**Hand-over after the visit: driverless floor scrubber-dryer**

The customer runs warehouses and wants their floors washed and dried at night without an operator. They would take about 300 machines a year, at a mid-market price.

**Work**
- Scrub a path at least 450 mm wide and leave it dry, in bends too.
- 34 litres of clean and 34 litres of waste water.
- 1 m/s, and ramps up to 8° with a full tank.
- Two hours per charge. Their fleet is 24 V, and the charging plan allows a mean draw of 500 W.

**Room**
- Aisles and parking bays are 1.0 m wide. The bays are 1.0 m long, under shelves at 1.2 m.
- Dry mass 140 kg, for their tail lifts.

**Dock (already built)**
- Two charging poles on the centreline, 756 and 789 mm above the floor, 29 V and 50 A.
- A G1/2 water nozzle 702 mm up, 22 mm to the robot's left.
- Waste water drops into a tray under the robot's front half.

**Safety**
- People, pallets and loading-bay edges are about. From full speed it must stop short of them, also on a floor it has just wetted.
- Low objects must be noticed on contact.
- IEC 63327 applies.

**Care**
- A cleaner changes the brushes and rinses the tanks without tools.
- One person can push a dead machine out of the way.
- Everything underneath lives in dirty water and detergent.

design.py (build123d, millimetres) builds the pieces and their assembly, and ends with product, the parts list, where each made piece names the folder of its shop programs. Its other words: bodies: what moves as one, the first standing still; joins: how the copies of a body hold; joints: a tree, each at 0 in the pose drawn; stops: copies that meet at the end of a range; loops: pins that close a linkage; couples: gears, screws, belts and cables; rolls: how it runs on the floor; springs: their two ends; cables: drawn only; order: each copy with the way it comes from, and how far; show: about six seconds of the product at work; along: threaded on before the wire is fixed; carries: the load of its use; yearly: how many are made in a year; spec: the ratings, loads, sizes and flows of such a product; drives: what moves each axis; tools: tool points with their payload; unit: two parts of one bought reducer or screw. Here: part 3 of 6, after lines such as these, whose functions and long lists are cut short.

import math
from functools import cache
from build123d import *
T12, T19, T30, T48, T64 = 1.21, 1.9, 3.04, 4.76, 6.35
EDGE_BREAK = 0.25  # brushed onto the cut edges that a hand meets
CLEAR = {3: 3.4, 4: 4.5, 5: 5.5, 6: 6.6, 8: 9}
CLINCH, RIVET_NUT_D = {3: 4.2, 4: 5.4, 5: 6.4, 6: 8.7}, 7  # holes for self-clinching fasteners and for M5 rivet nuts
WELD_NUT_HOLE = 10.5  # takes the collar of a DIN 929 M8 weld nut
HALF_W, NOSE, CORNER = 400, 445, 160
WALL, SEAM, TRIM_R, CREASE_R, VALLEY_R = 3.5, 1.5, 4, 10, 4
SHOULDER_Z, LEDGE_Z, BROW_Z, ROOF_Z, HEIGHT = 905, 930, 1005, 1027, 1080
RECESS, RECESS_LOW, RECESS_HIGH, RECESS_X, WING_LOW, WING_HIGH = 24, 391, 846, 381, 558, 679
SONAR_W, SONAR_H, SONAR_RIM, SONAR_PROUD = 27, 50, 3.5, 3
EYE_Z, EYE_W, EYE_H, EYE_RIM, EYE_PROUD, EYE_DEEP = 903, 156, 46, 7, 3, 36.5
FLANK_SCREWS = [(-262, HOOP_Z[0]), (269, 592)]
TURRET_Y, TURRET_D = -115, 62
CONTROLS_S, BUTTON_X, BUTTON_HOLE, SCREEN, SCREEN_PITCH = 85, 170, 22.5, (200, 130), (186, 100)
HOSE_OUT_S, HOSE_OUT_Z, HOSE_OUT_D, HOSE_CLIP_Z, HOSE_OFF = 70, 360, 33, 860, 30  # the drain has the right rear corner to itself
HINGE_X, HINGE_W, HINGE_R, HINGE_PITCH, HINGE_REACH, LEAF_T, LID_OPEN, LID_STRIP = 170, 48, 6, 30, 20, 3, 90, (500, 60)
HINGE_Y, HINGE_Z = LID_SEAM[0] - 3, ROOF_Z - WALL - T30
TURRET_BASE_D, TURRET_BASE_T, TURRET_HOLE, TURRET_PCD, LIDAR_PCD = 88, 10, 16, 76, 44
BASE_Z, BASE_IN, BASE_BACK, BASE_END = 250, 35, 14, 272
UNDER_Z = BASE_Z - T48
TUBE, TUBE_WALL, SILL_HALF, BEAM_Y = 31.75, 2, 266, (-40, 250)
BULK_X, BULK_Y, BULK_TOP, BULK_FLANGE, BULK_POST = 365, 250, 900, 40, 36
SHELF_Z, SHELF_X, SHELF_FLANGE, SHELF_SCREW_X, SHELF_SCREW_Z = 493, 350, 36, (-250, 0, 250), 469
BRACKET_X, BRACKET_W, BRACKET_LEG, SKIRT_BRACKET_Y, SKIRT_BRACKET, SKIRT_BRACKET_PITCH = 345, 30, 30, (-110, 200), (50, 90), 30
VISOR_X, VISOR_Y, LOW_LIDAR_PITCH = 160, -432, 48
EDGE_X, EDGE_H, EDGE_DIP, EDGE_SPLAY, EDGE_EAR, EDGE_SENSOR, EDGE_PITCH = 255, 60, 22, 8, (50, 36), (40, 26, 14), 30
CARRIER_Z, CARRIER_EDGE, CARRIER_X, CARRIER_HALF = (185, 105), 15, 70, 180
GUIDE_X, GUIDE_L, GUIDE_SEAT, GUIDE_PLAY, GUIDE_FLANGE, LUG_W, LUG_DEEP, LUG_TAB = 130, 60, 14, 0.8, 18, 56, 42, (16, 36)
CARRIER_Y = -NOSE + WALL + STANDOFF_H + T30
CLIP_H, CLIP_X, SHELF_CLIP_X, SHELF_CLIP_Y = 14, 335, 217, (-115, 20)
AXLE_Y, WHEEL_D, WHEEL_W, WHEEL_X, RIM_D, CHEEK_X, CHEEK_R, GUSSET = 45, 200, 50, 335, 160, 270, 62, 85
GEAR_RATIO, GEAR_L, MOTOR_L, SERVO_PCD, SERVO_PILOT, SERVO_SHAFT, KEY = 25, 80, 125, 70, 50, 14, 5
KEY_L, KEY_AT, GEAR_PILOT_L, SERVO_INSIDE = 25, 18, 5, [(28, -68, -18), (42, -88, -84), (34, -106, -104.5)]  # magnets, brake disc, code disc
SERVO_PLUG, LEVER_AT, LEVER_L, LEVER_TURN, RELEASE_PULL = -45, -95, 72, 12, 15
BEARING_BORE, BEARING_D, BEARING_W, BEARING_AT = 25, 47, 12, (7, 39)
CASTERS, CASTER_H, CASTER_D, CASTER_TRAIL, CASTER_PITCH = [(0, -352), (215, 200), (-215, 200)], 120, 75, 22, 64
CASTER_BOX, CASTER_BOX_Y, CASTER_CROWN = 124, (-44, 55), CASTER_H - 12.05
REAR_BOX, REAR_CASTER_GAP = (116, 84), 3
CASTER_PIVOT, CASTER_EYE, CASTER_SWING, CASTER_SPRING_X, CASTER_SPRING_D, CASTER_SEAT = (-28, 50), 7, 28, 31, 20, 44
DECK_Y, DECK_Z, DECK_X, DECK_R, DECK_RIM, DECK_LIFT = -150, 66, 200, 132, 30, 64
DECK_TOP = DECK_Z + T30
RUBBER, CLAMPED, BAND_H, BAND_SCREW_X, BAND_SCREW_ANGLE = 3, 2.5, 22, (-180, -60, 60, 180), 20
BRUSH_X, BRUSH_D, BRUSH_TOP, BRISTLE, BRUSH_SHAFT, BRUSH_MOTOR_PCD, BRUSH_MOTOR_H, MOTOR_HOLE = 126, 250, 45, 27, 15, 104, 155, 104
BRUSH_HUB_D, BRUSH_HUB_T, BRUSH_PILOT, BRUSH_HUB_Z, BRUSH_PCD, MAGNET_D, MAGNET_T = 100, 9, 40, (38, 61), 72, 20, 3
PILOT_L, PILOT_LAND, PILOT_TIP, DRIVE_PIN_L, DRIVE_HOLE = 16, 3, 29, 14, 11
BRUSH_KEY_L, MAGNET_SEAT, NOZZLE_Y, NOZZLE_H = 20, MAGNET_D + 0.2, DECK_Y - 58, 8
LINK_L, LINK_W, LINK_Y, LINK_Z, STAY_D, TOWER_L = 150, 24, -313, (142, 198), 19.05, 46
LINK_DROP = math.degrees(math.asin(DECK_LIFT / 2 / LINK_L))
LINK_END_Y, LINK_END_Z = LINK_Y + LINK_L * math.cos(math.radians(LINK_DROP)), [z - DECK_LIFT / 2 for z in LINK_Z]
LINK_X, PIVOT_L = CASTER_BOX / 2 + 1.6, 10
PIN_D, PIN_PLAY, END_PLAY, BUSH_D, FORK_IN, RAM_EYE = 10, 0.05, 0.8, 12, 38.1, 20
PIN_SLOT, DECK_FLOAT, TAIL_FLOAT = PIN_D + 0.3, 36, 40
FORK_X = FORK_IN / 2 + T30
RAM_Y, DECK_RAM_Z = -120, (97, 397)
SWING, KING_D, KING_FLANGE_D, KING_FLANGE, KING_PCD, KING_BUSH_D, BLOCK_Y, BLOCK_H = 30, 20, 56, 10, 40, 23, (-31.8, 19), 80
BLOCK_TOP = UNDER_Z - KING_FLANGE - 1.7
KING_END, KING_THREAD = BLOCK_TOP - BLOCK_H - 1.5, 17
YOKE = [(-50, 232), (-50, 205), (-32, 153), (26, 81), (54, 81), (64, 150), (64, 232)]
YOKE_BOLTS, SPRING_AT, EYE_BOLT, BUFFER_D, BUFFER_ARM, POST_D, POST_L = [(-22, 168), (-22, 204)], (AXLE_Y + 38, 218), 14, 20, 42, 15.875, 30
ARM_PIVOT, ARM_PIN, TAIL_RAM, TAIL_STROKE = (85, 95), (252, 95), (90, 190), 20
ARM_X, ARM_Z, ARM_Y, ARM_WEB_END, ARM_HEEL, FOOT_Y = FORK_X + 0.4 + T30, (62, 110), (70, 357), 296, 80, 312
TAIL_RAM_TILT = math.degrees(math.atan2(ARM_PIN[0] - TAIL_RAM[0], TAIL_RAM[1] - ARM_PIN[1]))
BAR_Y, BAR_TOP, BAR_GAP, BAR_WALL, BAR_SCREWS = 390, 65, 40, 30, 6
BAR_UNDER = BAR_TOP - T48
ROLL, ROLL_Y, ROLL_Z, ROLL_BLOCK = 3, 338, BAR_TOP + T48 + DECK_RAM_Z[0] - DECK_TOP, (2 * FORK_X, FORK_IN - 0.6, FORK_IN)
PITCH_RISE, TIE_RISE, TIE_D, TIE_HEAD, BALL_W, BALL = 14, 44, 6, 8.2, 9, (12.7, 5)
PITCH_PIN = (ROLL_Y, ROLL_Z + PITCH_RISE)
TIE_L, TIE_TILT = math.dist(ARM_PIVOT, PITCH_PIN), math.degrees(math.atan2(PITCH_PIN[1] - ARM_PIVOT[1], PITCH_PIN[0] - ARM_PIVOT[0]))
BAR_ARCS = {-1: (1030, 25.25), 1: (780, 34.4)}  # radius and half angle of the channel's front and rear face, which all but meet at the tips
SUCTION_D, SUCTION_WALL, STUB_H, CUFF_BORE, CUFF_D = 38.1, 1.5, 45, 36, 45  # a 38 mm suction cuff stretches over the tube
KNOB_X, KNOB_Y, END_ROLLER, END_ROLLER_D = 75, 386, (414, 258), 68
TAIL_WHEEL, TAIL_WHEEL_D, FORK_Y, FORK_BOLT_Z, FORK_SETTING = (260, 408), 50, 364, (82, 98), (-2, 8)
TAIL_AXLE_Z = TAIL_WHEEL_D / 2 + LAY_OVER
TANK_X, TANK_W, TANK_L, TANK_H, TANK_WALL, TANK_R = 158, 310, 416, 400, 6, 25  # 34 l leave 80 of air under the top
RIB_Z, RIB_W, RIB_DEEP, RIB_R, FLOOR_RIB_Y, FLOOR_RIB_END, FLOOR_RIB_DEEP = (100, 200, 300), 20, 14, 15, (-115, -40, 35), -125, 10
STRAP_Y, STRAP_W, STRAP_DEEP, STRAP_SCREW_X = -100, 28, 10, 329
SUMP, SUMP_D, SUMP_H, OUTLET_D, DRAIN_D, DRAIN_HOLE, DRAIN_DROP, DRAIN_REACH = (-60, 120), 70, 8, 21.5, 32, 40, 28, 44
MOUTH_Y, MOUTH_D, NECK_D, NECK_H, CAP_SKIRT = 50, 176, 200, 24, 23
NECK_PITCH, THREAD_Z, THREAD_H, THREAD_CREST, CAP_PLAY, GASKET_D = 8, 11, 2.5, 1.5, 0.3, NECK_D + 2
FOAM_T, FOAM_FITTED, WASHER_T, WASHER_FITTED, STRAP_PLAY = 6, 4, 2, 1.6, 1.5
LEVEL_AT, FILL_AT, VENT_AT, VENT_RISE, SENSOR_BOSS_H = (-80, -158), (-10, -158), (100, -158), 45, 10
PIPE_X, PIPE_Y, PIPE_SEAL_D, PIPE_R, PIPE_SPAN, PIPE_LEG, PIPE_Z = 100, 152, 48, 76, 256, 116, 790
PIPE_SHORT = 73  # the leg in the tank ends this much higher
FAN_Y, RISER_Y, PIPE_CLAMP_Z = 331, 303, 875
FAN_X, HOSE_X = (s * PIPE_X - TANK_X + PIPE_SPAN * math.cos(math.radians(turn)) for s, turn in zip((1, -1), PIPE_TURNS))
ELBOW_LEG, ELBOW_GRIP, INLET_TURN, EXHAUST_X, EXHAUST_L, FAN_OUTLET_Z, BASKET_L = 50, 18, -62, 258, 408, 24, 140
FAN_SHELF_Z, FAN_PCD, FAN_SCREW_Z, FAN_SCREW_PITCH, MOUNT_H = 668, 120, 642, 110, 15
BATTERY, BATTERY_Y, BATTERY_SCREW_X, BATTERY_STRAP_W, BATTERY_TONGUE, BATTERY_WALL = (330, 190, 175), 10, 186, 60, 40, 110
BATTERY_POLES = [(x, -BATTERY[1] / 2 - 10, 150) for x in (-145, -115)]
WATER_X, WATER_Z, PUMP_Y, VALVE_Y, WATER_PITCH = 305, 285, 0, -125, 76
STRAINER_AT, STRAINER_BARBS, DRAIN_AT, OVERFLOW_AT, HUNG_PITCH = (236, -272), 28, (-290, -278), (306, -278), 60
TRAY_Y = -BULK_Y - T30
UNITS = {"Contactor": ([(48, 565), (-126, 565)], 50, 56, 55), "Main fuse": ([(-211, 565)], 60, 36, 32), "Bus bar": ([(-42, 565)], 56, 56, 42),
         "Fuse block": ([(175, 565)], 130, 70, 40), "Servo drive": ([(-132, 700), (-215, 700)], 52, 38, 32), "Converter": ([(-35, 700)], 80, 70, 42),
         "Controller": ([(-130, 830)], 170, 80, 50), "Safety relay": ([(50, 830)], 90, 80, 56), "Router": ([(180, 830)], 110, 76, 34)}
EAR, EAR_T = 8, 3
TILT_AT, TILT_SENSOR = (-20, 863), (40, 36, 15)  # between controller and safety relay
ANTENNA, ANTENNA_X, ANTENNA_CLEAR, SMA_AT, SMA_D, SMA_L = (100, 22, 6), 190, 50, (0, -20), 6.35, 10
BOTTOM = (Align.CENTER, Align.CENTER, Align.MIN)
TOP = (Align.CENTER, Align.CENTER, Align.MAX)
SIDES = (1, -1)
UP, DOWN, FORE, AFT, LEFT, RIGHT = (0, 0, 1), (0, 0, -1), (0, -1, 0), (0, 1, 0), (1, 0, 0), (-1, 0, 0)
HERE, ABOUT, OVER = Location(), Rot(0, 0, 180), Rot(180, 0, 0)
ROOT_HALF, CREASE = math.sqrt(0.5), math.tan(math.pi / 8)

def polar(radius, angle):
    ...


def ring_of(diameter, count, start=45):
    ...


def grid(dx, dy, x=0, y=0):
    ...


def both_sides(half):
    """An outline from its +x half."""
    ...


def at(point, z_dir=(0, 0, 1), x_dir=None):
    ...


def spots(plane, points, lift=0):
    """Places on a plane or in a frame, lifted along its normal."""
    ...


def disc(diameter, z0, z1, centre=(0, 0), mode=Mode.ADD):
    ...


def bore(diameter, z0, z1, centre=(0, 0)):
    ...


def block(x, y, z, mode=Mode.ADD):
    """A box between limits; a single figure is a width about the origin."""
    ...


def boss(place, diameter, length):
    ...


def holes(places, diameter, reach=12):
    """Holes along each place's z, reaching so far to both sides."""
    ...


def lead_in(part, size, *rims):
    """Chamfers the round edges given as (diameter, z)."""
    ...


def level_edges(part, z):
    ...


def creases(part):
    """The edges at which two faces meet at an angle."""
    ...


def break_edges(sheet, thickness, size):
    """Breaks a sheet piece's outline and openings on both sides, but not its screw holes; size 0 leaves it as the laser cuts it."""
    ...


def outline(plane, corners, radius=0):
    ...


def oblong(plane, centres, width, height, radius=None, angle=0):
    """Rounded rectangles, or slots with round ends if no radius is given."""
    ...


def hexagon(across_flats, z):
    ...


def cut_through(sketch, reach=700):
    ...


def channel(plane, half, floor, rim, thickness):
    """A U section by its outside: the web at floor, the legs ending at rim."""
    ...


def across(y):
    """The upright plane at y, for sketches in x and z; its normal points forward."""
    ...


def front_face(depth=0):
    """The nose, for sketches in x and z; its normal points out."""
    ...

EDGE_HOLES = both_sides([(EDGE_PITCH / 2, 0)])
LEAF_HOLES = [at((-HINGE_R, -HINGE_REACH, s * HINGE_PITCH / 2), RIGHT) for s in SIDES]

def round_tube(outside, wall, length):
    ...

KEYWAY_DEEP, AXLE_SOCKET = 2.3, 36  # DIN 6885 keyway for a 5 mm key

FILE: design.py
# ================================================================ Squeegee

@cache
def make_king_pin():
    under = -KING_FLANGE
    with BuildPart() as pin:
        disc(KING_D, 0, 4)
        disc(KING_FLANGE_D, under, 0)
        disc(KING_D - PIN_PLAY, KING_END - UNDER_Z, under)
        lead_in(pin, 1, (KING_D, 4), (KING_D - PIN_PLAY, KING_END - UNDER_Z))
        holes([Pos(0, 0, KING_END - UNDER_Z)], 8, KING_THREAD)
        holes([Pos(0, 0, KING_END - UNDER_Z)], 6.8, KING_THREAD + 5)
        holes(spots(HERE, ring_of(KING_PCD, 4)), 5)
    return pin.part


@cache
def make_swing_block():
    with BuildPart() as swing:
        block(FORK_IN, BLOCK_Y, (-BLOCK_H, 0))
        bore(KING_BUSH_D, -BLOCK_H, 0)
        lead_in(swing, 0.4, (KING_BUSH_D, 0), (KING_BUSH_D, -BLOCK_H))
        holes(spots(Plane.YZ, [(y, z - BLOCK_TOP) for y, z in YOKE_BOLTS]), CLEAR[6], FORK_IN)
    return swing.part


@cache
def make_yoke_plate():
    with BuildPart() as plate:
        extrude(outline(Plane.YZ, YOKE, 6), T30 / 2, both=True)
        holes(spots(Plane.YZ, [(y - AXLE_Y, z) for y, z in (ARM_PIVOT, TAIL_RAM)]), PIN_D)
        holes(spots(Plane.YZ, YOKE_BOLTS), CLEAR[6])
        with Locations(at((-T30 / 2, ARM_PIVOT[0] - AXLE_Y, ARM_PIVOT[1] + TIE_RISE), RIGHT)):
            CounterSinkHole(TIE_D / 2, TIE_HEAD / 2, T30, 90)  # H7 seat of the tie rod's stud, which lies flush inside
        holes(spots(Plane.YZ, [(SPRING_AT[0] - AXLE_Y, SPRING_AT[1])]), 5)
    return plate.part


CENTRING_SPRING = (18, 2.5, CHEEK_X - FORK_X - 2 * EYE_BOLT)


@cache
def make_centring_spring():
    return round_tube(*CENTRING_SPRING)


@cache
def make_trailing_arm():
    stop = ROLL_Z + ARM_X * math.tan(math.radians(ROLL)) - (ROLL_Z - BAR_TOP - T48) / math.cos(math.radians(ROLL))
    (front, end), top = ARM_Y, PITCH_PIN[1] + 11
    with BuildPart() as arm:
        extrude(channel(across(end), ARM_X, ARM_Z[0], top, T30), end - front)
        cut_through(outline(Plane.YZ, [(front, ARM_Z[1]), (ARM_WEB_END, ARM_Z[1]), (ROLL_Y - 16, top), (front, top)]))
        # The walls run on over the foot in an arc about the pitch pin, whose edge ends the roll at any height
        with BuildSketch(Plane.YZ) as relief:
            Polygon((ARM_WEB_END, 0), (end, 0), (end, ARM_HEEL), (ARM_WEB_END, ARM_HEEL), align=None)
            with Locations(PITCH_PIN):
                Circle(PITCH_PIN[1] - stop, mode=Mode.SUBTRACT)
        cut_through(relief.sketch)
        holes(spots(Plane.YZ, [ARM_PIVOT, PITCH_PIN]), PIN_D, FORK_IN)
        # At work the ram runs right out and its pin rides in the slot, so the squeegee follows the floor, also at the foot of a ramp
        cut_through(oblong(Plane.YZ, [(ARM_PIN[0] + TAIL_FLOAT / 2, ARM_PIN[1])], PIN_D + TAIL_FLOAT, PIN_SLOT))
    return arm.part


@cache
def make_roll_block():
    with BuildPart() as roll:
        with Locations((0, 0, PITCH_RISE / 2)):
            Box(*ROLL_BLOCK)
        holes([at((0, 0, 0), AFT), at((0, 0, PITCH_RISE), LEFT)], PIN_D, FORK_IN)
    return roll.part


@cache
def make_pitch_horn():
    foot = (ROLL_BLOCK[2] - PITCH_RISE) / 2 - TIE_RISE
    with BuildPart() as horn:
        extrude(outline(Plane.YZ, both_sides([(14, foot), (10, 10)])), T64 / 2, both=True)
        fillet(horn.edges().filter_by(Axis.X).group_by(Axis.Z)[-1], 8)
        holes([at((0, 0, 0), LEFT)], TIE_D)
    return horn.part


@cache
def make_arm_foot():
    wide = KNOB_X + 22
    with BuildPart() as foot:
        corners = both_sides([(ARM_X + 10, FOOT_Y), (wide, KNOB_Y - 16), (wide, KNOB_Y + 16)])
        extrude(outline(Plane.XY.offset(BAR_TOP), corners), T48)
        fillet([e for e in foot.edges().filter_by(Axis.Z) if abs(e.center().X) > KNOB_X], 5)
        # Open slots let the bar pull free if it snags
        cut_through(oblong(Plane.XY, both_sides([(KNOB_X, KNOB_Y + 20)]), CLEAR[8], 40 + CLEAR[8]))
        cut_through(oblong(Plane.XY, [(0, BAR_Y + 20)], SUCTION_D + 10, SUCTION_D + 50))
    return foot.part


def bar_point(face, out, turn, z=0):
    """A point out from the channel's front (-1) or rear (1) face; turn runs from -1 at one tip to 1 at the other."""
    radius, half = BAR_ARCS[face]
    x, y = polar(radius + face * out, 90 - turn * half)
    return Vector(x, y + BAR_Y + face * BAR_GAP / 2 - radius, z)


def bar_spots(face, out):
    turns = [0.9 * (2 * k / (BAR_SCREWS - 1) - 1) for k in range(BAR_SCREWS)]
    return [at(bar_point(face, out, t, BAR_UNDER - BAR_WALL / 2), bar_point(face, 1, t) - bar_point(face, 0, t)) for t in turns]


def crescent(z, first, second):
    """The face between two arcs of the bar, each given as (face, out)."""
    with BuildSketch(Plane.XY.offset(z)) as sketch:
        with BuildLine():
            for arc in (first, second):
                ThreePointArc(*(bar_point(*arc, t) for t in (-1, 0, 1)))
            for t in SIDES:
                Line(bar_point(*first, t), bar_point(*second, t))
        make_face()
    return sketch.sketch


def bar_strip(face, out, thickness, z0, z1, hole):
    with BuildPart() as strip:
        extrude(crescent(z0, (face, out), (face, out + thickness)), z1 - z0)
        holes(bar_spots(face, out), hole, 5)
    return strip.part


BAR_BAND_Z = (BAR_UNDER - (BAR_WALL + BAND_H) / 2, BAR_UNDER - (BAR_WALL - BAND_H) / 2)


@cache
def make_squeegee_top(edge=EDGE_BREAK):
    with BuildPart() as top:
        extrude(crescent(BAR_UNDER, (-1, T48), (1, T48)), T48)
        for s in SIDES:
            extrude(oblong(Plane.XY.offset(BAR_UNDER), [(s * END_ROLLER[0], END_ROLLER[1] + 11)], 26, 48), T48)
        fillet(ShapeList(creases(top)).filter_by(Axis.Z), 1)
        holes([Pos(0, BAR_Y, BAR_TOP)], SUCTION_D - 2 * SUCTION_WALL)
        holes(spots(HERE, both_sides([END_ROLLER]), BAR_TOP), 8)
        holes(spots(HERE, both_sides([(KNOB_X, KNOB_Y)]), BAR_TOP), WELD_NUT_HOLE)
        break_edges(top, T48, edge)
    return top.part


@cache
def make_front_wall():
    return bar_strip(-1, 0, T48, BAR_UNDER - BAR_WALL, BAR_UNDER, 4)


@cache
def make_rear_wall():
    return bar_strip(1, 0, T48, BAR_UNDER - BAR_WALL, BAR_UNDER, 4)


@cache
def make_front_blade():
    with BuildPart() as blade:
        add(bar_strip(-1, T48, RUBBER, 0, BAR_UNDER - 0.5, CLEAR[4]))
        # Notches let the water into the channel
        with Locations(*(at(bar_point(-1, T48, k / 4), UP, bar_point(-1, 1, k / 4) - bar_point(-1, 0, k / 4)) for k in range(-3, 4))):
            Box(12, 6, 20, mode=Mode.SUBTRACT)
    return blade.part


@cache
def make_rear_blade():
    return bar_strip(1, T48, RUBBER, 0, BAR_UNDER - 0.5, CLEAR[4])


@cache
def make_front_band(edge=EDGE_BREAK):
    with BuildPart() as band:
        add(bar_strip(-1, T48 + CLAMPED, T12, *BAR_BAND_Z, CLEAR[4]))
        break_edges(band, T12, edge)
    return band.part


@cache
def make_rear_band(edge=EDGE_BREAK):
    with BuildPart() as band:
        add(bar_strip(1, T48 + CLAMPED, T12, *BAR_BAND_Z, CLEAR[4]))
        break_edges(band, T12, edge)
    return band.part


@cache
def make_suction_stub():
    return round_tube(SUCTION_D, SUCTION_WALL, STUB_H)


@cache
def make_wheel_post():
    # Its slot sets the wheel's height, and with it how far the blades lie over
    low, high = (z + dz for z, dz in zip(FORK_BOLT_Z, FORK_SETTING))
    with BuildPart() as post:
        block(36, (FORK_Y - T64, FORK_Y), (BAR_TOP, high + 10))
        fillet(post.edges().filter_by(Axis.Y).group_by(Axis.Z)[-1], 8)
        cut_through(oblong(Plane.XZ, [(0, (low + high) / 2)], CLEAR[6], high - low + CLEAR[6]))
    return post.part


@cache
def make_wheel_fork():
    y, z, low, high = TAIL_WHEEL[1], TAIL_AXLE_Z, FORK_BOLT_Z[0] - 10, FORK_BOLT_Z[1] + 10
    with BuildPart() as fork:
        extrude(channel(Plane.XY, FORK_X, FORK_Y, y + 20, T30), high + 10)
        leg = [(FORK_Y - 10, low), (y - 27, low), (y - 11, z - 12), (y + 12, z - 12), (y + 12, z + 12), (y - 26, high), (FORK_Y - 10, high)]
        extrude(outline(Plane.YZ, leg, 6), FORK_IN, both=True, mode=Mode.INTERSECT)
        holes(spots(across(FORK_Y), [(0, bolt) for bolt in FORK_BOLT_Z]), CLEAR[6])
        holes([at((0, y, z), LEFT)], PIN_D, FORK_IN)
    return fork.part


@cache
def make_tail_wheel():
    half = FORK_IN / 2 - 0.4
    with BuildPart() as wheel:
        disc(TAIL_WHEEL_D, -12, 12)
        disc(20, -half, half)
        bore(PIN_D + 0.1, -half, half)
        lead_in(wheel, 2, (TAIL_WHEEL_D, -12), (TAIL_WHEEL_D, 12))
    return wheel.part


@cache
def make_end_roller():
    with BuildPart() as roller:
        disc(24, 0.1, 2)
        disc(END_ROLLER_D, 2, 15)
        bore(PIN_D + 0.1, 0, 15)
        bore(22, PIVOT_L - 0.3, 15)
        lead_in(roller, 2, (END_ROLLER_D, 2), (END_ROLLER_D, 15))
    return roller.part


# ================================================================ Tanks and suction

def groove(plane, width, deep, inset):
    """The section of a groove in a tank's wall, with a rounded root; the plane's y points out of the wall."""
    root = width / 2 + inset * CREASE
    with BuildSketch(plane) as section:
        Polygon(*both_sides([(root, -deep), (root + deep + 1, 1)]), align=None)
        fillet(section.vertices().group_by(Axis.Y)[0], RIB_R + inset)
    return section.sketch


def floor_rib(inset):
    """It ends short of one side, so that the water runs past it to the sump."""
    flank = inset * CREASE + 1
    with BuildPart() as rib:
        foot = oblong(Plane.XY.offset(inset - 1), [(FLOOR_RIB_END + TANK_W, 0)], 2 * (TANK_W + flank), RIB_W + 2 * (FLOOR_RIB_DEEP + flank))
        extrude(foot, FLOOR_RIB_DEEP + 1, taper=45)
        fillet(rib.edges().group_by(Axis.Z)[-1], RIB_R + inset)
    return rib.part


@cache
def tank_form(inset):
    """The shape of both tanks: three ribs round it, three across the floor, a groove for the strap, a sump and a screw neck."""
    w, l, r, shift = TANK_W - 2 * inset, TANK_L - 2 * inset, TANK_R - inset, inset * CREASE
    top, rib = TANK_H - inset, floor_rib(inset)
    with BuildPart() as form:
        block(w, l, (inset, top))
        fillet(form.edges(), r)
        for z in RIB_Z:
            girth = oblong(Plane.XY.offset(z), [(0, 0)], w, l, r).wire()
            out = (girth % 0).cross(Vector(UP))
            out *= math.copysign(1, out.dot(girth @ 0))
            sweep(groove(Plane(girth @ 0, x_dir=UP, z_dir=Vector(UP).cross(out)), RIB_W, RIB_DEEP, inset), girth, mode=Mode.SUBTRACT)
        fillet([e for e in form.edges() for z in RIB_Z if all(abs(abs(v.Z - z) - RIB_W / 2 - RIB_DEEP - shift) < 0.01 for v in e.vertices())], RIB_R - inset)
        with Locations(*((0, y) for y in FLOOR_RIB_Y)):
            add(rib, mode=Mode.SUBTRACT)
        cut_through(groove(Plane((0, STRAP_Y, top), x_dir=AFT, z_dir=LEFT), STRAP_W + RIB_R, STRAP_DEEP, inset))
        with Locations((*SUMP, inset)):
            Cone(SUMP_D / 2 - shift, SUMP_D / 2 + SUMP_H - shift, SUMP_H, align=TOP)
        disc(NECK_D - 2 * inset, top, top + NECK_H, (0, MOUTH_Y))
        fillet([e for e in form.edges().filter_by(GeomType.CIRCLE) if (e.arc_center - Vector(0, MOUTH_Y, top)).length < 0.01], 3 + inset)
        fillet(form.edges().group_by(Axis.Z)[-1], 2)
    return form.part


def neck_thread(play=0):
    """One turn of the necks' coarse thread, with flanks of 30 degrees."""
    crest, deep = NECK_D / 2 + THREAD_H + play, THREAD_H + play + 1
    tip = THREAD_CREST / 2 + play * math.tan(math.pi / 6)
    foot = tip + deep * math.tan(math.pi / 6)
    with BuildPart() as turn:
        section = outline(Plane.XZ, [(crest, -tip), (crest, tip), (crest - deep, foot), (crest - deep, -foot)])
        with BuildLine() as helix:
            Helix(NECK_PITCH, NECK_PITCH, NECK_D / 2)
        sweep(section, helix.line, is_frenet=True)
    return turn.part


@cache
def tank_outside():
    turn = neck_thread()
    with BuildPart() as outside:
        add(tank_form(0))
        with Locations(Pos(0, MOUTH_Y, TANK_H + THREAD_Z) * Rot(0, 0, 90)):
            add(turn)
    return outside.part

def tank():
    outside = tank_outside()
    with BuildPart() as shell:
        add(outside)
        add(tank_form(TANK_WALL), mode=Mode.SUBTRACT)
        holes([Pos(0, MOUTH_Y, TANK_H + NECK_H)], MOUTH_D)
        holes([Pos(*LEVEL_AT, TANK_H)], OUTLET_D)
    return shell.part


@cache
def make_clean_tank():
    with BuildPart() as clean:
        add(tank())
        holes([Pos(*FILL_AT, TANK_H), Pos(*VENT_AT, TANK_H), Pos(*SUMP, -SUMP_H)], OUTLET_D)
    return clean.part


@cache
def make_waste_tank():
    with BuildPart() as waste:
        add(tank())
        holes(spots(HERE, both_sides([(PIPE_X, PIPE_Y)]), TANK_H), PIPE_SEAL_D, 7)
        holes([Pos(*SUMP, -SUMP_H)], DRAIN_HOLE)
    return waste.part


@cache
def make_cap_gasket():
    # Closed-cell EPDM, a push fit in the cap, which squeezes it by a third
    with BuildPart() as gasket:
        disc(GASKET_D, 0, FOAM_T)
        bore(MOUTH_D, 0, FOAM_T)
    return gasket.part


EXHAUST = (SUCTION_D, SUCTION_WALL, EXHAUST_L)


@cache
def make_exhaust_pipe():
    return round_tube(*EXHAUST)


@cache
def make_suction_pipe():
    top = PIPE_LEG + PIPE_R
    with BuildPart() as pipe:
        with BuildLine(Plane.XZ):
            FilletPolyline((0, PIPE_SHORT), (0, top), (PIPE_SPAN, top), (PIPE_SPAN, 0), radius=PIPE_R)
        with BuildSketch(Plane.XY.offset(PIPE_SHORT)):
            Circle(SUCTION_D / 2)
            Circle(SUCTION_D / 2 - SUCTION_WALL, mode=Mode.SUBTRACT)
        sweep()
    return pipe.part


# ================================================================ Standard parts

SOCKET_AF, NUT_SIZE = {3: 2.5, 4: 3, 5: 4, 6: 5, 8: 6}, {4: (7, 3.2, 5), 5: (8, 4.7, 6.2), 6: (10, 5.2, 7), 8: (13, 6.8)}


@cache
def make_screw(standard, d, length):
    with BuildPart() as screw:
        disc(d, -length, 0)
        if standard == "ISO10642":
            top = 0
            Cone(d / 2, 1.12 * d, 0.62 * d, align=TOP)
        elif standard == "ISO4762":
            top = d
            disc({3: 5.5, 4: 7, 5: 8.5, 6: 10, 8: 13}[d], 0, top)
        else:
            top = 0.55 * d
            disc(min(1.9 * d, 10.5), 0, top)
            fillet(screw.edges().group_by(Axis.Z)[-1], 0.4 * d)
        extrude(hexagon(SOCKET_AF[round(d)] * (1 if standard == "ISO4762" else 0.8), top), -0.45 * d, mode=Mode.SUBTRACT)
    return screw.part


@cache
def make_shoulder_screw(shoulder):
    with BuildPart() as screw:
        disc(16, 0, 7)
        disc(PIN_D - PIN_PLAY, -shoulder, 0)
        disc(8, -shoulder - 13, -shoulder)
        extrude(hexagon(5, 7), -4, mode=Mode.SUBTRACT)
    return screw.part


@cache
def make_nut(d, across_flats, height, collar=0):
    with BuildPart() as nut:
        extrude(hexagon(across_flats, 0), height)
        if collar:
            disc(0.9 * across_flats, height, collar)
        bore(d, 0, height + collar)
    return nut.part


@cache
def make_weld_nut():
    with BuildPart() as nut:
        extrude(hexagon(14, 0), 6.5)
        disc(WELD_NUT_HOLE - 0.1, -0.9, 0)
        bore(8, -0.9, 6.5)
    return nut.part


@cache
def make_square_nut():
    with BuildPart() as nut:
        block(14, 14, (0, 6.4))
        bore(8, 0, 6.4)
    return nut.part


@cache
def make_drive_pin():
    with BuildPart() as pin:
        disc(8, 0, DRIVE_PIN_L)
        lead_in(pin, 1.6, (8, 0))
    return pin.part


@cache
def make_wave_washer():
    """Strip of 0.5, free height 3.8; it works at 2 and is drawn 0.2 into the bearing."""
    strip = 0.5
    rise = BEARING_AT[0] - GEAR_PILOT_L + 0.2 - strip
    wave = both_sides([(25, 0), (20, 0), (13, rise), (10, rise), (2, 0)])
    with BuildPart() as washer:
        extrude(outline(Plane.XZ, [*wave, *((x, z + strip) for x, z in reversed(wave))]), BEARING_D, both=True)
        disc(BEARING_D - 0.5, 0, 3, mode=Mode.INTERSECT)
        bore(40.5, 0, 3)
        block((0, BEARING_D), 3, 10, Mode.SUBTRACT)
    return washer.part


@cache
def make_stepped_ring(inside, *steps):
    """Bushes, washers, seals and the like: steps of (diameter, z0, z1) round one bore."""
    with BuildPart() as ring:
        for step in steps:
            disc(*step)
        if inside:
            holes([HERE], inside, 200)
    return ring.part


@cache
def make_clip(inside, outside, thickness, gap):
    with BuildPart() as clip:
        disc(outside, 0, thickness)
        bore(inside, 0, thickness)
        block((0, outside), gap, 10, Mode.SUBTRACT)
    return clip.part


@cache
def make_key(length):
    with BuildPart() as key:
        extrude(oblong(Plane.YZ, [(0, 0)], KEY, length), KEY)
    return key.part


def key_seat(shaft, z, length=KEY_L):
    extrude(oblong(Plane.YZ.offset(shaft / 2 - 3), [(0, z)], KEY, length), KEY, mode=Mode.SUBTRACT)


@cache
def make_eye_bolt():
    with BuildPart() as bolt:
        disc(5, -10, 0)
        disc(9, 0, 3)
        extrude(oblong(Plane.XZ, [(0, EYE_BOLT / 2 + 1)], 16, EYE_BOLT - 2, 1.5), 1.5, both=True)
        holes([at((0, 0, 9), FORE)], 5)
    return bolt.part


@cache
def make_hand_screw(d, length, grip, lobes):
    with BuildPart() as knob:
        disc(d, -length, 0)
        disc(2.2 * d, 0, 1.5 * d)
        disc(grip, 1.5 * d, 3 * d)
        holes(spots(HERE, ring_of(1.2 * grip, lobes), 3 * d), 0.35 * grip, 2 * d)
    return knob.part


@cache
def make_rivet_nut():
    # Without the bulge that setting raises behind the wall
    with BuildPart() as nut:
        disc(RIVET_NUT_D, -18, 0)
        bore(5, -15, 0)
        bore(CLEAR[5], -6, 0)
    return nut.part


@cache
def make_axle_plug():
    with BuildPart() as plug:
        disc(20.6, -8, 0)
        disc(26, 0, 2)
        bore(17, -8, 0)
    return plug.part


@cache
def make_pad(length, width):
    with BuildPart() as pad:
        block(length, width, (-FOAM_T, 0))
    return pad.part


@cache
def make_hose_clip():
    with BuildPart() as clip:
        disc(CUFF_D + 0.8, -4.5, 4.5)
        block((CUFF_D / 2 - 1, CUFF_D / 2 + 9), 18, 9)
        bore(CUFF_D - 0.6, -5, 5)
    return clip.part


@cache
def make_cable_clip():
    with BuildPart() as clip:
        block(20, 20, (0, 3))
        boss(at((0, 2.5, CLIP_H), FORE), 23.5, 5)
        holes([at((0, 0, CLIP_H), FORE)], 20)
    return clip.part


# ================================================================ Bought units, to catalogue sizes

@cache
def make_gearbox_case():
    with BuildPart() as case:
        extrude(oblong(Plane.XY, [(0, 0)], 62, 62, 4), -12)
        disc(60, 22 - GEAR_L, -12)
        extrude(oblong(Plane.XY.offset(-GEAR_L), [(0, 0)], 60, 60, 4), 22)
        disc(SERVO_PILOT - 0.05, 0, GEAR_PILOT_L)
        bore(40, 0, GEAR_PILOT_L)
        bore(24.1, -GEAR_L, 0)
        bore(48.1, -44.05, -13.95)
        bore(36.1, 7.95 - GEAR_L, 20.05 - GEAR_L)
        bore(SERVO_PILOT, -GEAR_L, 4 - GEAR_L)
        holes(spots(HERE, ring_of(SERVO_PCD, 4)), 5)
        holes(spots(HERE, ring_of(SERVO_PCD, 4), -GEAR_L), 4, 10)
    return case.part


@cache
def make_gearbox_output():
    with BuildPart() as shaft:
        disc(48, -44, -14)  # planet carrier
        disc(24, -14, 0)
        disc(SERVO_SHAFT - 0.03, 0, 32)
        bore(10.1, -44, -28)
        key_seat(SERVO_SHAFT, KEY_AT)
    return shaft.part


@cache
def make_gearbox_input():
    with BuildPart() as sun:
        disc(24, 5, 35)
        disc(36, 8, 20)
        disc(10, 35, 50)  # sun gear
        bore(SERVO_SHAFT, 0, 32)
        block((0, SERVO_SHAFT / 2 + KEYWAY_DEEP), KEY, (0, 32), Mode.SUBTRACT)
    return sun.part


@cache
def make_servo_rotor():
    with BuildPart() as rotor:
        disc(SERVO_SHAFT - 0.03, 10.1 - MOTOR_L, 31)
        for step in SERVO_INSIDE:
            disc(*step)
        key_seat(SERVO_SHAFT, KEY_AT)
    return rotor.part


@cache
def make_servo_case():
    with BuildPart() as case:
        extrude(oblong(Plane.XY, [(0, 0)], 60, 60, 4), -8)
        extrude(oblong(Plane.XY, [(0, 0)], 60, 60, 29), -MOTOR_L)
        disc(SERVO_PILOT - 0.05, 0, 3)
        boss(at((0, 25, SERVO_PLUG), AFT), 22, 22)  # plug for power, brake and encoder
        # The seat of the release lever, and the key that stops it both ways
        seat = (LEVER_AT - 4.1, LEVER_AT + 4.1)
        bore(70, *seat)
        disc(54, *seat)
        block(10, (0, 30), seat)
        bore(SERVO_SHAFT + 0.05, 10 - MOTOR_L, 3)
        for d, z0, z1 in SERVO_INSIDE:
            bore(d + 1, z0 - 0.1, z1 + 0.1)
        holes(spots(HERE, ring_of(SERVO_PCD, 4)), CLEAR[4])
    return case.part


@cache
def make_brake_lever():
    with BuildPart() as lever:
        disc(62, -4, 4)
        block((0, LEVER_L + 6), 8, 8)
        bore(54.1, -4, 4)
        with Locations(*(Rot(0, 0, turn) * Pos(0, 30) for turn in (0, -LEVER_TURN))):
            Box(10, 20, 10, mode=Mode.SUBTRACT)
    return lever.part


@cache
def make_isolator():
    with BuildPart() as switch:
        extrude(oblong(Plane.XY.offset(-WALL), [(0, 0)], 48, 48, 6), WALL - 45)
        disc(22, -WALL, 10)
        extrude(oblong(Plane.XY, [(0, 0)], 8, 20, 3), 28)
    return switch.part


@cache
def make_caster_plate():
    with BuildPart() as plate:
        extrude(oblong(Plane.XY.offset(CASTER_H), [(0, 0)], 84, 84, 8), -4)
        disc(60, CASTER_H - 12, CASTER_H)
        bore(40.1, CASTER_H - 12, CASTER_H - 4)
        bore(50.1, CASTER_H - 9, CASTER_H - 4)
        holes(spots(HERE, grid(CASTER_PITCH, CASTER_PITCH), CASTER_H), CLEAR[8])
    return plate.part


def caster_race():
    disc(58, CASTER_CROWN - 6, CASTER_CROWN)
    disc(40, CASTER_CROWN, CASTER_H - 5)
    disc(50, CASTER_H - 8.95, CASTER_H - 4.05)


@cache
def make_caster_fork():
    crown, hub = CASTER_CROWN, CASTER_D / 2
    with BuildPart() as fork:
        extrude(outline(Plane.YZ, [(-18, crown), (24, crown), (CASTER_TRAIL + 12, hub - 10), (CASTER_TRAIL - 8, hub - 10)], 3), 20, both=True)
        block(32, 200, (0, crown - 6), Mode.SUBTRACT)
        caster_race()
        boss(at((-22, CASTER_TRAIL, hub), LEFT), 10, 44)
    return fork.part


CASTER_SEAT_SIZE = (2 * CASTER_SPRING_X + CASTER_SPRING_D + 2, CASTER_SPRING_D + 2)


@cache
def make_rear_caster_fork():
    y, z = CASTER_PIVOT
    knee = Vector(y - CASTER_EYE * math.tan(math.radians(CASTER_SWING / 2)), z + CASTER_EYE)
    rise = knee + Vector(polar(30, CASTER_SWING))
    with BuildPart() as fork:
        extrude(outline(Plane.YZ, [(y - 2, CASTER_CROWN), (y + 9, CASTER_CROWN), (y + 9, z - 9), (y - 15, z - 9), (y - 15, z + 20)], 2), 23.5, both=True)
        # The two faces of the throat stop the arm
        extrude(outline(Plane.YZ, [(y - 30, 0), (y - 30, knee.Y), knee, rise, (rise.X, 0)]), 19.2, both=True, mode=Mode.SUBTRACT)
        caster_race()
        extrude(oblong(Plane.XY.offset(CASTER_CROWN), [(0, 0)], *CASTER_SEAT_SIZE), -6)
        for s in SIDES:
            disc(12, CASTER_CROWN - 16, CASTER_CROWN, (s * CASTER_SPRING_X, 0))
        boss(at((-25, y, z), LEFT), 8, 50)
    return fork.part


@cache
def make_caster_arm():
    (y, z), hub = CASTER_PIVOT, CASTER_D / 2
    top = z + CASTER_EYE
    side = [(y - 15, top), (y + 14, top), (CASTER_TRAIL + 10, hub + 7), (CASTER_TRAIL + 8, hub - 10), (y - 4, z - 8), (y - 15, z)]
    with BuildPart() as arm:
        extrude(outline(Plane.YZ, side, 2), 19, both=True)
        block(*CASTER_SEAT_SIZE, (CASTER_SEAT - 4, CASTER_SEAT))
        block(32, (y + 9, 100), (0, CASTER_H), Mode.SUBTRACT)
        boss(at((-21, CASTER_TRAIL, hub), LEFT), 10, 42)
        holes([at((0, y, z), LEFT)], 8.1, 20)
    return arm.part


CASTER_SPRING = (CASTER_SPRING_D, 2.6, CASTER_CROWN - 6 - CASTER_SEAT)


@cache
def make_caster_spring():
    return round_tube(*CASTER_SPRING)


@cache
def make_tread(outside, inside, width, edge):
    with BuildPart() as tread:
        disc(outside, -width / 2, width / 2)
        fillet(tread.edges().filter_by(GeomType.CIRCLE), edge)
        bore(inside, -width, width)
    return tread.part


@cache
def make_brush_motor_case():
    with BuildPart() as case:
        extrude(oblong(Plane.XY, [(0, 0)], 90, 90, 8), 65)
        disc(80, 65, BRUSH_MOTOR_H)
        disc(36, -3, 0)
        bore(20.1, -3, 40)
        bore(57, 15.9, 26.1)
        holes(spots(HERE, ring_of(BRUSH_MOTOR_PCD, 4)), 6, 14)
    return case.part


@cache
def make_brush_motor_shaft():
    with BuildPart() as shaft:
        disc(20, BRUSH_HUB_Z[1], DECK_TOP + 39.9)
        disc(56, DECK_TOP + 16, DECK_TOP + 26)  # output gear
        disc(BRUSH_SHAFT - 0.03, BRUSH_HUB_Z[0] + 0.5, BRUSH_HUB_Z[1])
        key_seat(BRUSH_SHAFT, sum(BRUSH_HUB_Z) / 2, BRUSH_KEY_L)
        bore(6, 0, BRUSH_HUB_Z[0] + 17)
    return shaft.part


@cache
def make_brush_ring():
    with BuildPart() as ring:
        disc(BRUSH_PCD + MAGNET_D + 2, BRUSH_TOP - 2, BRUSH_TOP)
        bore(BRUSH_PCD - MAGNET_D - 2, 0, BRUSH_TOP)
        holes(spots(HERE, ring_of(BRUSH_PCD, 3, 0), BRUSH_TOP), DRIVE_HOLE)
    return ring.part


@cache
def make_brush():
    with BuildPart() as brush:
        disc(BRUSH_D - 2, BRISTLE, BRUSH_TOP)
        # The outer tufts splay until the two brushes meet
        with Locations(*ring_of(2 * BRUSH_X - 18.2, 30), *ring_of(BRUSH_D - 64, 22)):
            Cone(9, 6, BRISTLE, align=BOTTOM)
        bore(BRUSH_PILOT + 0.6, 0, BRUSH_TOP)
        add(make_brush_ring(), mode=Mode.SUBTRACT)
        holes(spots(HERE, ring_of(BRUSH_PCD, 3, 0), BRUSH_TOP), DRIVE_HOLE, 8)  # wide enough to tip the brush off its pins
        holes(spots(HERE, ring_of(2 * (DECK_Y - NOZZLE_Y), 12), BRUSH_TOP), 14, 20)  # the water falls through these
    return brush.part


@cache
def make_ram_case(length):
    with BuildPart() as case:
        extrude(oblong(Plane.YZ, [(0, -11)], 22, 44), RAM_EYE / 2, both=True)
        extrude(oblong(Plane.XY.offset(-16), [(0, -19)], 35, 70, 8), -28)
        disc(28, -length, -44)
        disc(33, -108, -44, (0, -36))
        bore(RAM_EYE + 0.1, -length, -46)
        holes([at((0, 0, 0), LEFT)], PIN_D + 0.05)
    return case.part


@cache
def make_ram_rod(length):
    with BuildPart() as rod:
        disc(RAM_EYE, -11, length)
        holes([at((0, 0, 0), LEFT)], PIN_D + 0.05)
    return rod.part


@cache
def make_tie_stud():
    with BuildPart() as pin:
        Cone(TIE_HEAD / 2, TIE_D / 2, (TIE_HEAD - TIE_D) / 2, align=BOTTOM)
        disc(TIE_D + 0.09, 0, T30)  # ribbed neck
        disc(TIE_D, T30, 20)
    return pin.part


@cache
def make_tie_rod():
    eyes = [at((0, 0, z), LEFT) for z in (0, TIE_L)]
    with BuildPart() as rod:
        disc(TIE_D, 0, TIE_L)
        extrude(hexagon(10, 32), TIE_L - 64)
        for z in (27, TIE_L - 31.8):
            extrude(hexagon(10, z), 4.8)  # lock nuts
        for eye_place in eyes:
            boss(eye_place * Pos(0, 0, -3.4), 20, 6.8)
        holes(eyes, 10.5)
        holes(eyes, BALL[0] + 0.05, BALL[1] / 2 + 0.05)
    return rod.part


@cache
def make_battery():
    with BuildPart() as battery:
        block(*BATTERY[:2], (0, BATTERY[2]))
        fillet(battery.edges(), 5)
        for pole in BATTERY_POLES:
            boss(at(pole, AFT), 22, 10)
    return battery.part


def water_foot():
    extrude(oblong(Plane.XY, [(0, 0)], WATER_PITCH + 14, 30, 4), 4)
    holes(spots(HERE, both_sides([(WATER_PITCH / 2, 0)])), CLEAR[4])


BARB_Z = WATER_Z - BASE_Z


HUNG_HOLES = both_sides([(HUNG_PITCH / 2, 0)])


def hung_flange():
    extrude(oblong(Plane.XY, [(0, 0)], HUNG_PITCH + 14, 30), -10)
    holes(spots(HERE, HUNG_HOLES), 5)


@cache
def make_strainer():
    with BuildPart() as strainer:
        hung_flange()
        disc(48, -34, 0)
        disc(44, -84, -34)  # bowl
        boss(at((0, 0, -20), FORE), 16, 34)  # stop cock
        block(36, (-40, -32), (-24, -16))
        for s in SIDES:
            disc(10, 0, 26, (s * STRAINER_BARBS / 2, 0))
    return strainer.part


@cache
def make_pump():
    with BuildPart() as pump:
        water_foot()
        extrude(oblong(Plane.XY, [(0, 0)], 58, 70, 10), 56)
        disc(52, 56, 135)
        boss(at((0, 50, BARB_Z), FORE), 10, 100)
    return pump.part


@cache
def make_water_valve():
    with BuildPart() as valve:
        water_foot()
        block(34, 34, (4, 52))
        block(30, (-50, -17), (14, 48))
        boss(at((0, 0, BARB_Z), AFT), 10, 34)
        disc(10, 52, 68)
    return valve.part


@cache
def make_drain_valve():
    with BuildPart() as valve:
        hung_flange()
        disc(50, -64, 0)
        block((15, 82), 50, (-64, -14))
        block((42, 70), (-37, -25), (-43, -35))  # knob that opens it by hand
        disc(DRAIN_D, -85, 32)
        bore(25, -85, 32)
    return valve.part


@cache
def make_tank_cap():
    turn, start = neck_thread(CAP_PLAY), THREAD_Z - NECK_H - FOAM_FITTED
    with BuildPart() as cap:
        disc(NECK_D + 12, -CAP_SKIRT, 6)
        for angle in (0, 90):
            extrude(oblong(Plane.XY, [(0, 0)], NECK_D - 20, 10, angle=angle), 24)
        bore(NECK_D + 2 * CAP_PLAY, -CAP_SKIRT, 0)
        # The groove runs on half a turn past the neck's thread
        for s in (-3, -1, 1):
            with Locations(Pos(0, 0, start + s * NECK_PITCH / 2) * Rot(0, 0, -90)):
                add(turn, mode=Mode.SUBTRACT)
    return cap.part


@cache
def make_rubber_elbow():
    """One leg points up, the other along x."""
    with BuildPart() as elbow:
        with BuildLine(Plane.XZ):
            FilletPolyline((0, ELBOW_LEG), (0, 0), (ELBOW_LEG, 0), radius=ELBOW_LEG - ELBOW_GRIP - 2)
        with BuildSketch(Plane.XY.offset(ELBOW_LEG)):
            Circle(CUFF_D / 2)
            Circle(CUFF_BORE / 2, mode=Mode.SUBTRACT)
        sweep()
    return elbow.part


@cache
def make_debris_basket():
    """Slotted on one side only; its closed back shields the fan's intake."""
    outside, length = 56, BASKET_L
    with BuildPart() as basket:
        disc(SUCTION_D, -ELBOW_GRIP, 0)
        disc(outside, 0, length)
        bore(SUCTION_D - 4, -ELBOW_GRIP, 2)
        bore(outside - 4, 2, length - 2)
        with Locations(*(Rot(0, 0, 25 * k) * Pos(outside / 2, 0, length / 2) for k in range(-2, 3))):
            Box(10, 6, length - 20, mode=Mode.SUBTRACT)
    return basket.part


@cache
def make_pipe_clamp():
    """Its stud points down."""
    ring = at((0, 10, RISER_Y - BULK_Y), FORE)
    with BuildPart() as clamp:
        disc(6, -9, 0)
        disc(16, 0, RISER_Y - BULK_Y)
        boss(ring, SUCTION_D + 9, 20)
        block(SUCTION_D + 36, 20, (RISER_Y - BULK_Y - 3, RISER_Y - BULK_Y + 3))
        holes([ring], SUCTION_D, 30)
    return clamp.part


@cache
def make_drain_clip():
    ring = at((0, 10, HOSE_OFF), FORE)
    with BuildPart() as clip:
        block(40, 40, (0, 3))
        block(20, 20, (0, HOSE_OFF))
        boss(ring, DRAIN_D + 15, 20)
        holes([ring], DRAIN_D + 9, 30)
        block(DRAIN_D + 2, 20, (HOSE_OFF, 2 * HOSE_OFF), Mode.SUBTRACT)
    return clip.part


@cache
def make_elbow(stem, flange, rise, barb, reach, back=0, length=6):
    """A fitting whose stem points down and whose barb points along x; with back it is a tee."""
    with BuildPart() as elbow:
        disc(stem, -length, 0)
        disc(flange, 0, 3)
        disc(max(stem, barb) + 3, 3, rise + barb / 2 + 2)
        boss(at((-back, 0, rise), LEFT), barb, reach + back)
        bore(0.6 * stem, -length, rise + barb / 2)
        holes([at(((reach - back) / 2, 0, rise), LEFT)], 0.7 * barb, (reach + back) / 2)
    return elbow.part


@cache
def make_float_cage():
    outside, height = 56, 75
    with BuildPart() as cage:
        disc(SUCTION_D + 6, 0, 18)
        disc(outside, -height, 0)
        bore(CUFF_BORE, 0, 18)
        bore(SUCTION_D - 4, -3, 0)
        bore(outside - 4, 2 - height, -2)
        with Locations(*(Pos(0, 0, -height / 2) * Rot(0, 0, 30 * k) for k in range(6))):
            Box(2 * outside, 6, height - 20, mode=Mode.SUBTRACT)
    return cage.part


@cache
def make_muffler():
    """Its end is closed. The air leaves level, at 8 m/s, through slots on the side that faces forward and inward under the base."""
    outside, length = 56, 80
    with BuildPart() as muffler:
        disc(CUFF_D, -15, 0)
        disc(outside, 0, length)
        bore(CUFF_BORE, -15, length - 4)
        with Locations(*(Rot(0, 0, 225 + 26 * k) * Pos(outside / 2, 0, length - 4) for k in range(-3, 4))):
            Box(outside / 2, 6, length - 20, align=TOP, mode=Mode.SUBTRACT)
    return muffler.part


@cache
def make_fan():
    outlet, reach = at((0, RISER_Y - FAN_Y, FAN_OUTLET_Z), LEFT), EXHAUST_X - ELBOW_LEG + ELBOW_GRIP - FAN_X
    with BuildPart() as fan:
        disc(143, 0, 50)
        fillet(fan.edges().group_by(Axis.Z)[-1], 10)
        disc(86, -80, 0)
        disc(SUCTION_D, 50, 75)
        boss(outlet, SUCTION_D, reach)
        bore(SUCTION_D - 4, 20, 75)
        bore(130, 12, 40)
        holes([outlet * Pos(0, 0, reach)], 28, reach - 25)
        holes(spots(HERE, ring_of(FAN_PCD, 3, 90)), 5, 10)
    return fan.part


@cache
def make_pillar(d, outside, height, stud, depth):
    """A pillar or rubber mount with a stud below and a tapped hole above."""
    with BuildPart() as pillar:
        disc(outside, 0, height)
        disc(d, -stud, 0)
        bore(d, height - depth, height)
    return pillar.part


@cache
def make_unit(name):
    _, width, height, depth = UNITS[name]
    with BuildPart() as unit:
        extrude(oblong(Plane.XY, [(0, 0)], width + 2 * EAR + 12, 16, 3), EAR_T)
        extrude(oblong(Plane.XY, [(0, 0)], width, height, 20 if name == "Contactor" else 3), depth)
        if name in ("Controller", "Converter", "Servo drive"):
            with GridLocations(10, 1, width // 10 - 1, 1):
                with Locations((0, 0, depth)):
                    Box(5, height, 8, mode=Mode.SUBTRACT)
        if name == "Fuse block":
            with Locations(*((15 * k - 52, -14, depth) for k in range(8))):
                Box(5, 19, 10)
        if name == "Router":
            disc(SMA_D, depth, depth + SMA_L, SMA_AT)  # RP-SMA socket
        holes(spots(HERE, both_sides([(width / 2 + EAR, 0)])), CLEAR[4])
    return unit.part


@cache
def make_antenna():
    """It sticks on its back, and its lead leaves along +x."""
    length, width, height = ANTENNA
    with BuildPart() as antenna:
        extrude(oblong(Plane.XY, [(0, 0)], length, width, 5), height)
        fillet(level_edges(antenna, height), 1)
    return antenna.part


@cache
def make_top_lidar():
    top = HEIGHT - ROOF_Z - TURRET_BASE_T
    with BuildPart() as lidar:
        disc(TURRET_D, 0, top)
        fillet(lidar.edges().group_by(Axis.Z)[-1], 3)
        # The window lies back under the cap
        bore(TURRET_D, 12, top - 9)
        disc(TURRET_D - 2, 12, top - 9)
        holes(spots(HERE, ring_of(LIDAR_PCD, 3, 30)), 4, 8)
    return lidar.part


@cache
def make_low_lidar():
    with BuildPart() as lidar:
        extrude(oblong(Plane.XY, [(0, 0)], 56, 56, 4), 6)
        disc(54, 6, 42)
        holes(spots(HERE, grid(LOW_LIDAR_PITCH, LOW_LIDAR_PITCH)), CLEAR[3])
    return lidar.part


@cache
def make_camera(width, height, depth, pitch, rise):
    with BuildPart() as camera:
        extrude(oblong(Plane.XY, [(0, 0)], width, height, 8), depth)
        holes(spots(HERE, [(k * width / 4, 0) for k in (-1, 0, 1)], depth), 8, 1)
        holes(spots(HERE, both_sides([(pitch / 2, rise)])), 3, 7)
    return camera.part


@cache
def make_sonar():
    face = SONAR_PROUD - 0.6
    with BuildPart() as sonar:
        extrude(oblong(Plane.XY, [(0, 0)], SONAR_W, SONAR_H), face)
        extrude(oblong(Plane.XY, [(0, 0)], SONAR_W - 12, SONAR_H - 12), -16)
        for s in SIDES:
            centre = (0, s * (SONAR_H - SONAR_W) / 2)
            disc(20, face, SONAR_PROUD, centre)
            bore(12, 1, SONAR_PROUD, centre)
    return sonar.part


@cache
def make_screen():
    with BuildPart() as screen:
        extrude(oblong(Plane.XY, [(0, 0)], *SCREEN, 6), 9)
        block(156, 90, (8, 9), Mode.SUBTRACT)
        block(SCREEN[0] - 36, 96, (-26, 0))
        holes(spots(HERE, grid(*SCREEN_PITCH)), 4, 7.5)
    return screen.part


@cache
def make_hinge_leaf(fixed):
    way, half, tail = -1 if fixed else 1, HINGE_W / 2, HINGE_R + 5
    with BuildPart() as leaf:
        block(HINGE_W, (way * (HINGE_R + 0.5), way * (HINGE_REACH + 8)), (-LEAF_T, 0))
        for x0, x1 in ([(-half, -12.1), (12.1, half)] if fixed else [(-12, 12)]):
            boss(at((x0, 0, 0), LEFT), 2 * HINGE_R - 0.2, x1 - x0)
            block((x0, x1), (0, way * 2 * HINGE_R), (-LEAF_T, 0))
            if fixed:
                block((x0, x1), (0, HINGE_R + LEAF_T), (-tail, -LEAF_T - 0.5))
        # The moving leaf's tail meets a bar on the fixed leaf when the lid is open
        if fixed:
            block(HINGE_W, (HINGE_R, HINGE_R + LEAF_T), (-tail, -HINGE_R))
            boss(at((-13, 0, 0), LEFT), 6, 26)
        else:
            block(half, (-tail, 0), (-HINGE_R, -LEAF_T - 0.2))
            holes([at((0, 0, 0), LEFT)], 6, 13)
        holes(spots(HERE, both_sides([(HINGE_PITCH / 2, way * HINGE_REACH)])), 4)
    return leaf.part


@cache
def make_door_leaf(fixed):
    """A leaf of a butt hinge, folded shut."""
    way, half = -1 if fixed else 1, HINGE_W / 2
    face = (way * HINGE_R, way * (HINGE_R - LEAF_T))
    with BuildPart() as leaf:
        block(face, (-HINGE_R - 0.5, -2 * HINGE_REACH), HINGE_W)
        for span in ([(-half, -12.1), (12.1, half)] if fixed else [(-12, 12)]):
            disc(2 * HINGE_R - 0.2, *span)
            block(face, (0, -2 * HINGE_R), span)
        if fixed:
            disc(6, -13, 13)
            holes(LEAF_HOLES, 4, LEAF_T)
        else:
            bore(6.1, -half, half)
    return leaf.part


@cache
def make_drop_sensor():
    """It sticks on its back, and looks along -y."""
    with BuildPart() as sensor:
        extrude(oblong(Plane.XY, [(0, 0)], 22, 30, 3), 14)
        holes([at((s * 5, -15, 8), FORE) for s in SIDES], 7, 1)
    return sensor.part


@cache
def make_edge_sensor():
    """It looks along -y."""
    width, length, height = EDGE_SENSOR
    with BuildPart() as sensor:
        extrude(oblong(Plane.XY, [(0, 0)], width, length, 3), height)
        holes([at((s * 5, -length / 2, height / 2), FORE) for s in SIDES], 8, 1)
        holes(spots(HERE, EDGE_HOLES), CLEAR[4], height)
    return sensor.part


@cache
def make_tilt_sensor():
    """It sticks on its back, and its lead leaves forward."""
    width, length, height = TILT_SENSOR
    with BuildPart() as sensor:
        extrude(oblong(Plane.XY, [(0, 0)], width, length, 3), height)
    return sensor.part


# ================================================================ Where each copy stands

ENDS = (HERE, ABOUT)
HUBS = [at((s * CHEEK_X, AXLE_Y, WHEEL_D / 2), (s, 0, 0), (0, s, 0)) for s in SIDES]
SWIVELS = spots(HERE, CASTERS[:1]) + spots(HERE, CASTERS[1:], REAR_CASTER_GAP)
CASTER_AXLES = [p * at((0, CASTER_TRAIL, CASTER_D / 2), LEFT) for p in SWIVELS]
DECK = Pos(0, DECK_Y)
BRUSHES = [DECK * Pos(s * BRUSH_X, 0) for s in SIDES]
LINKS = [Pos(0, LINK_Y, z) * Rot(-LINK_DROP, 0, 0) for z in LINK_Z]
PIVOTS = [at((s * CASTER_BOX / 2, y, z), (s, 0, 0)) for y, heights in ((LINK_Y, LINK_Z), (LINK_END_Y, LINK_END_Z)) for z in heights for s in SIDES]
TAIL_RAM_AT = Pos(0, *TAIL_RAM) * Rot(TAIL_RAM_TILT, 0, 0)
TAIL_AXLES = [(s * TAIL_WHEEL[0], TAIL_WHEEL[1], TAIL_AXLE_Z) for s in SIDES]
SHORT_PINS = [*(at((0, RAM_Y, z), LEFT) for z in DECK_RAM_Z), at((0, *TAIL_RAM), LEFT), *(at(p, way) for p, way in zip(TAIL_AXLES, (LEFT, RIGHT))),
              at((0, ROLL_Y, ROLL_Z), AFT, DOWN)]
LONG_PINS = [at((0, *p), LEFT) for p in (ARM_PIVOT, ARM_PIN, PITCH_PIN)]
TIE_ENDS = [at((FORK_X, y, z + TIE_RISE), LEFT) for y, z in (ARM_PIVOT, PITCH_PIN)]
GUIDES = [at((s * GUIDE_X, CARRIER_Y, z), AFT) for z in CARRIER_Z for s in SIDES]
ROLLERS = spots(Pos(0, 0, BAR_TOP), both_sides([END_ROLLER]))
TANKS = [Pos(s * TANK_X, 0, SHELF_Z) for s in SIDES]
PIPES = [Pos(s * PIPE_X - TANK_X, PIPE_Y, PIPE_Z) for s in SIDES]
DRAIN_TURN = math.degrees(math.atan2(DRAIN_AT[1] - SUMP[1], DRAIN_AT[0] + TANK_X - SUMP[0]))
VENT_TURN = math.degrees(math.atan2(OVERFLOW_AT[1] - VENT_AT[1], OVERFLOW_AT[0] - TANK_X - VENT_AT[0]))
FAN = Pos(FAN_X, FAN_Y, FAN_SHELF_Z)
TRAY = across(TRAY_Y).location
DOCK = front_face(RECESS - T19).location
EYE = front_face(-EYE_PROUD).location * Pos(0, EYE_Z)
HINGES = [Pos(s * HINGE_X, HINGE_Y, HINGE_Z) for s in SIDES]
FLANK_BRACKETS = [at((s * (HALF_W - WALL), BULK_Y, FLANK_SCREWS[1][1]), AFT, (-s, 0, 0)) for s in SIDES]
DEEP_BRACKETS, TAIL_BRACKETS = ([at((s * (HALF_W - WALL), y, UNDER_Z - TUBE), DOWN, (-s, 0, 0)) for s in SIDES] for y in SKIRT_BRACKET_Y)
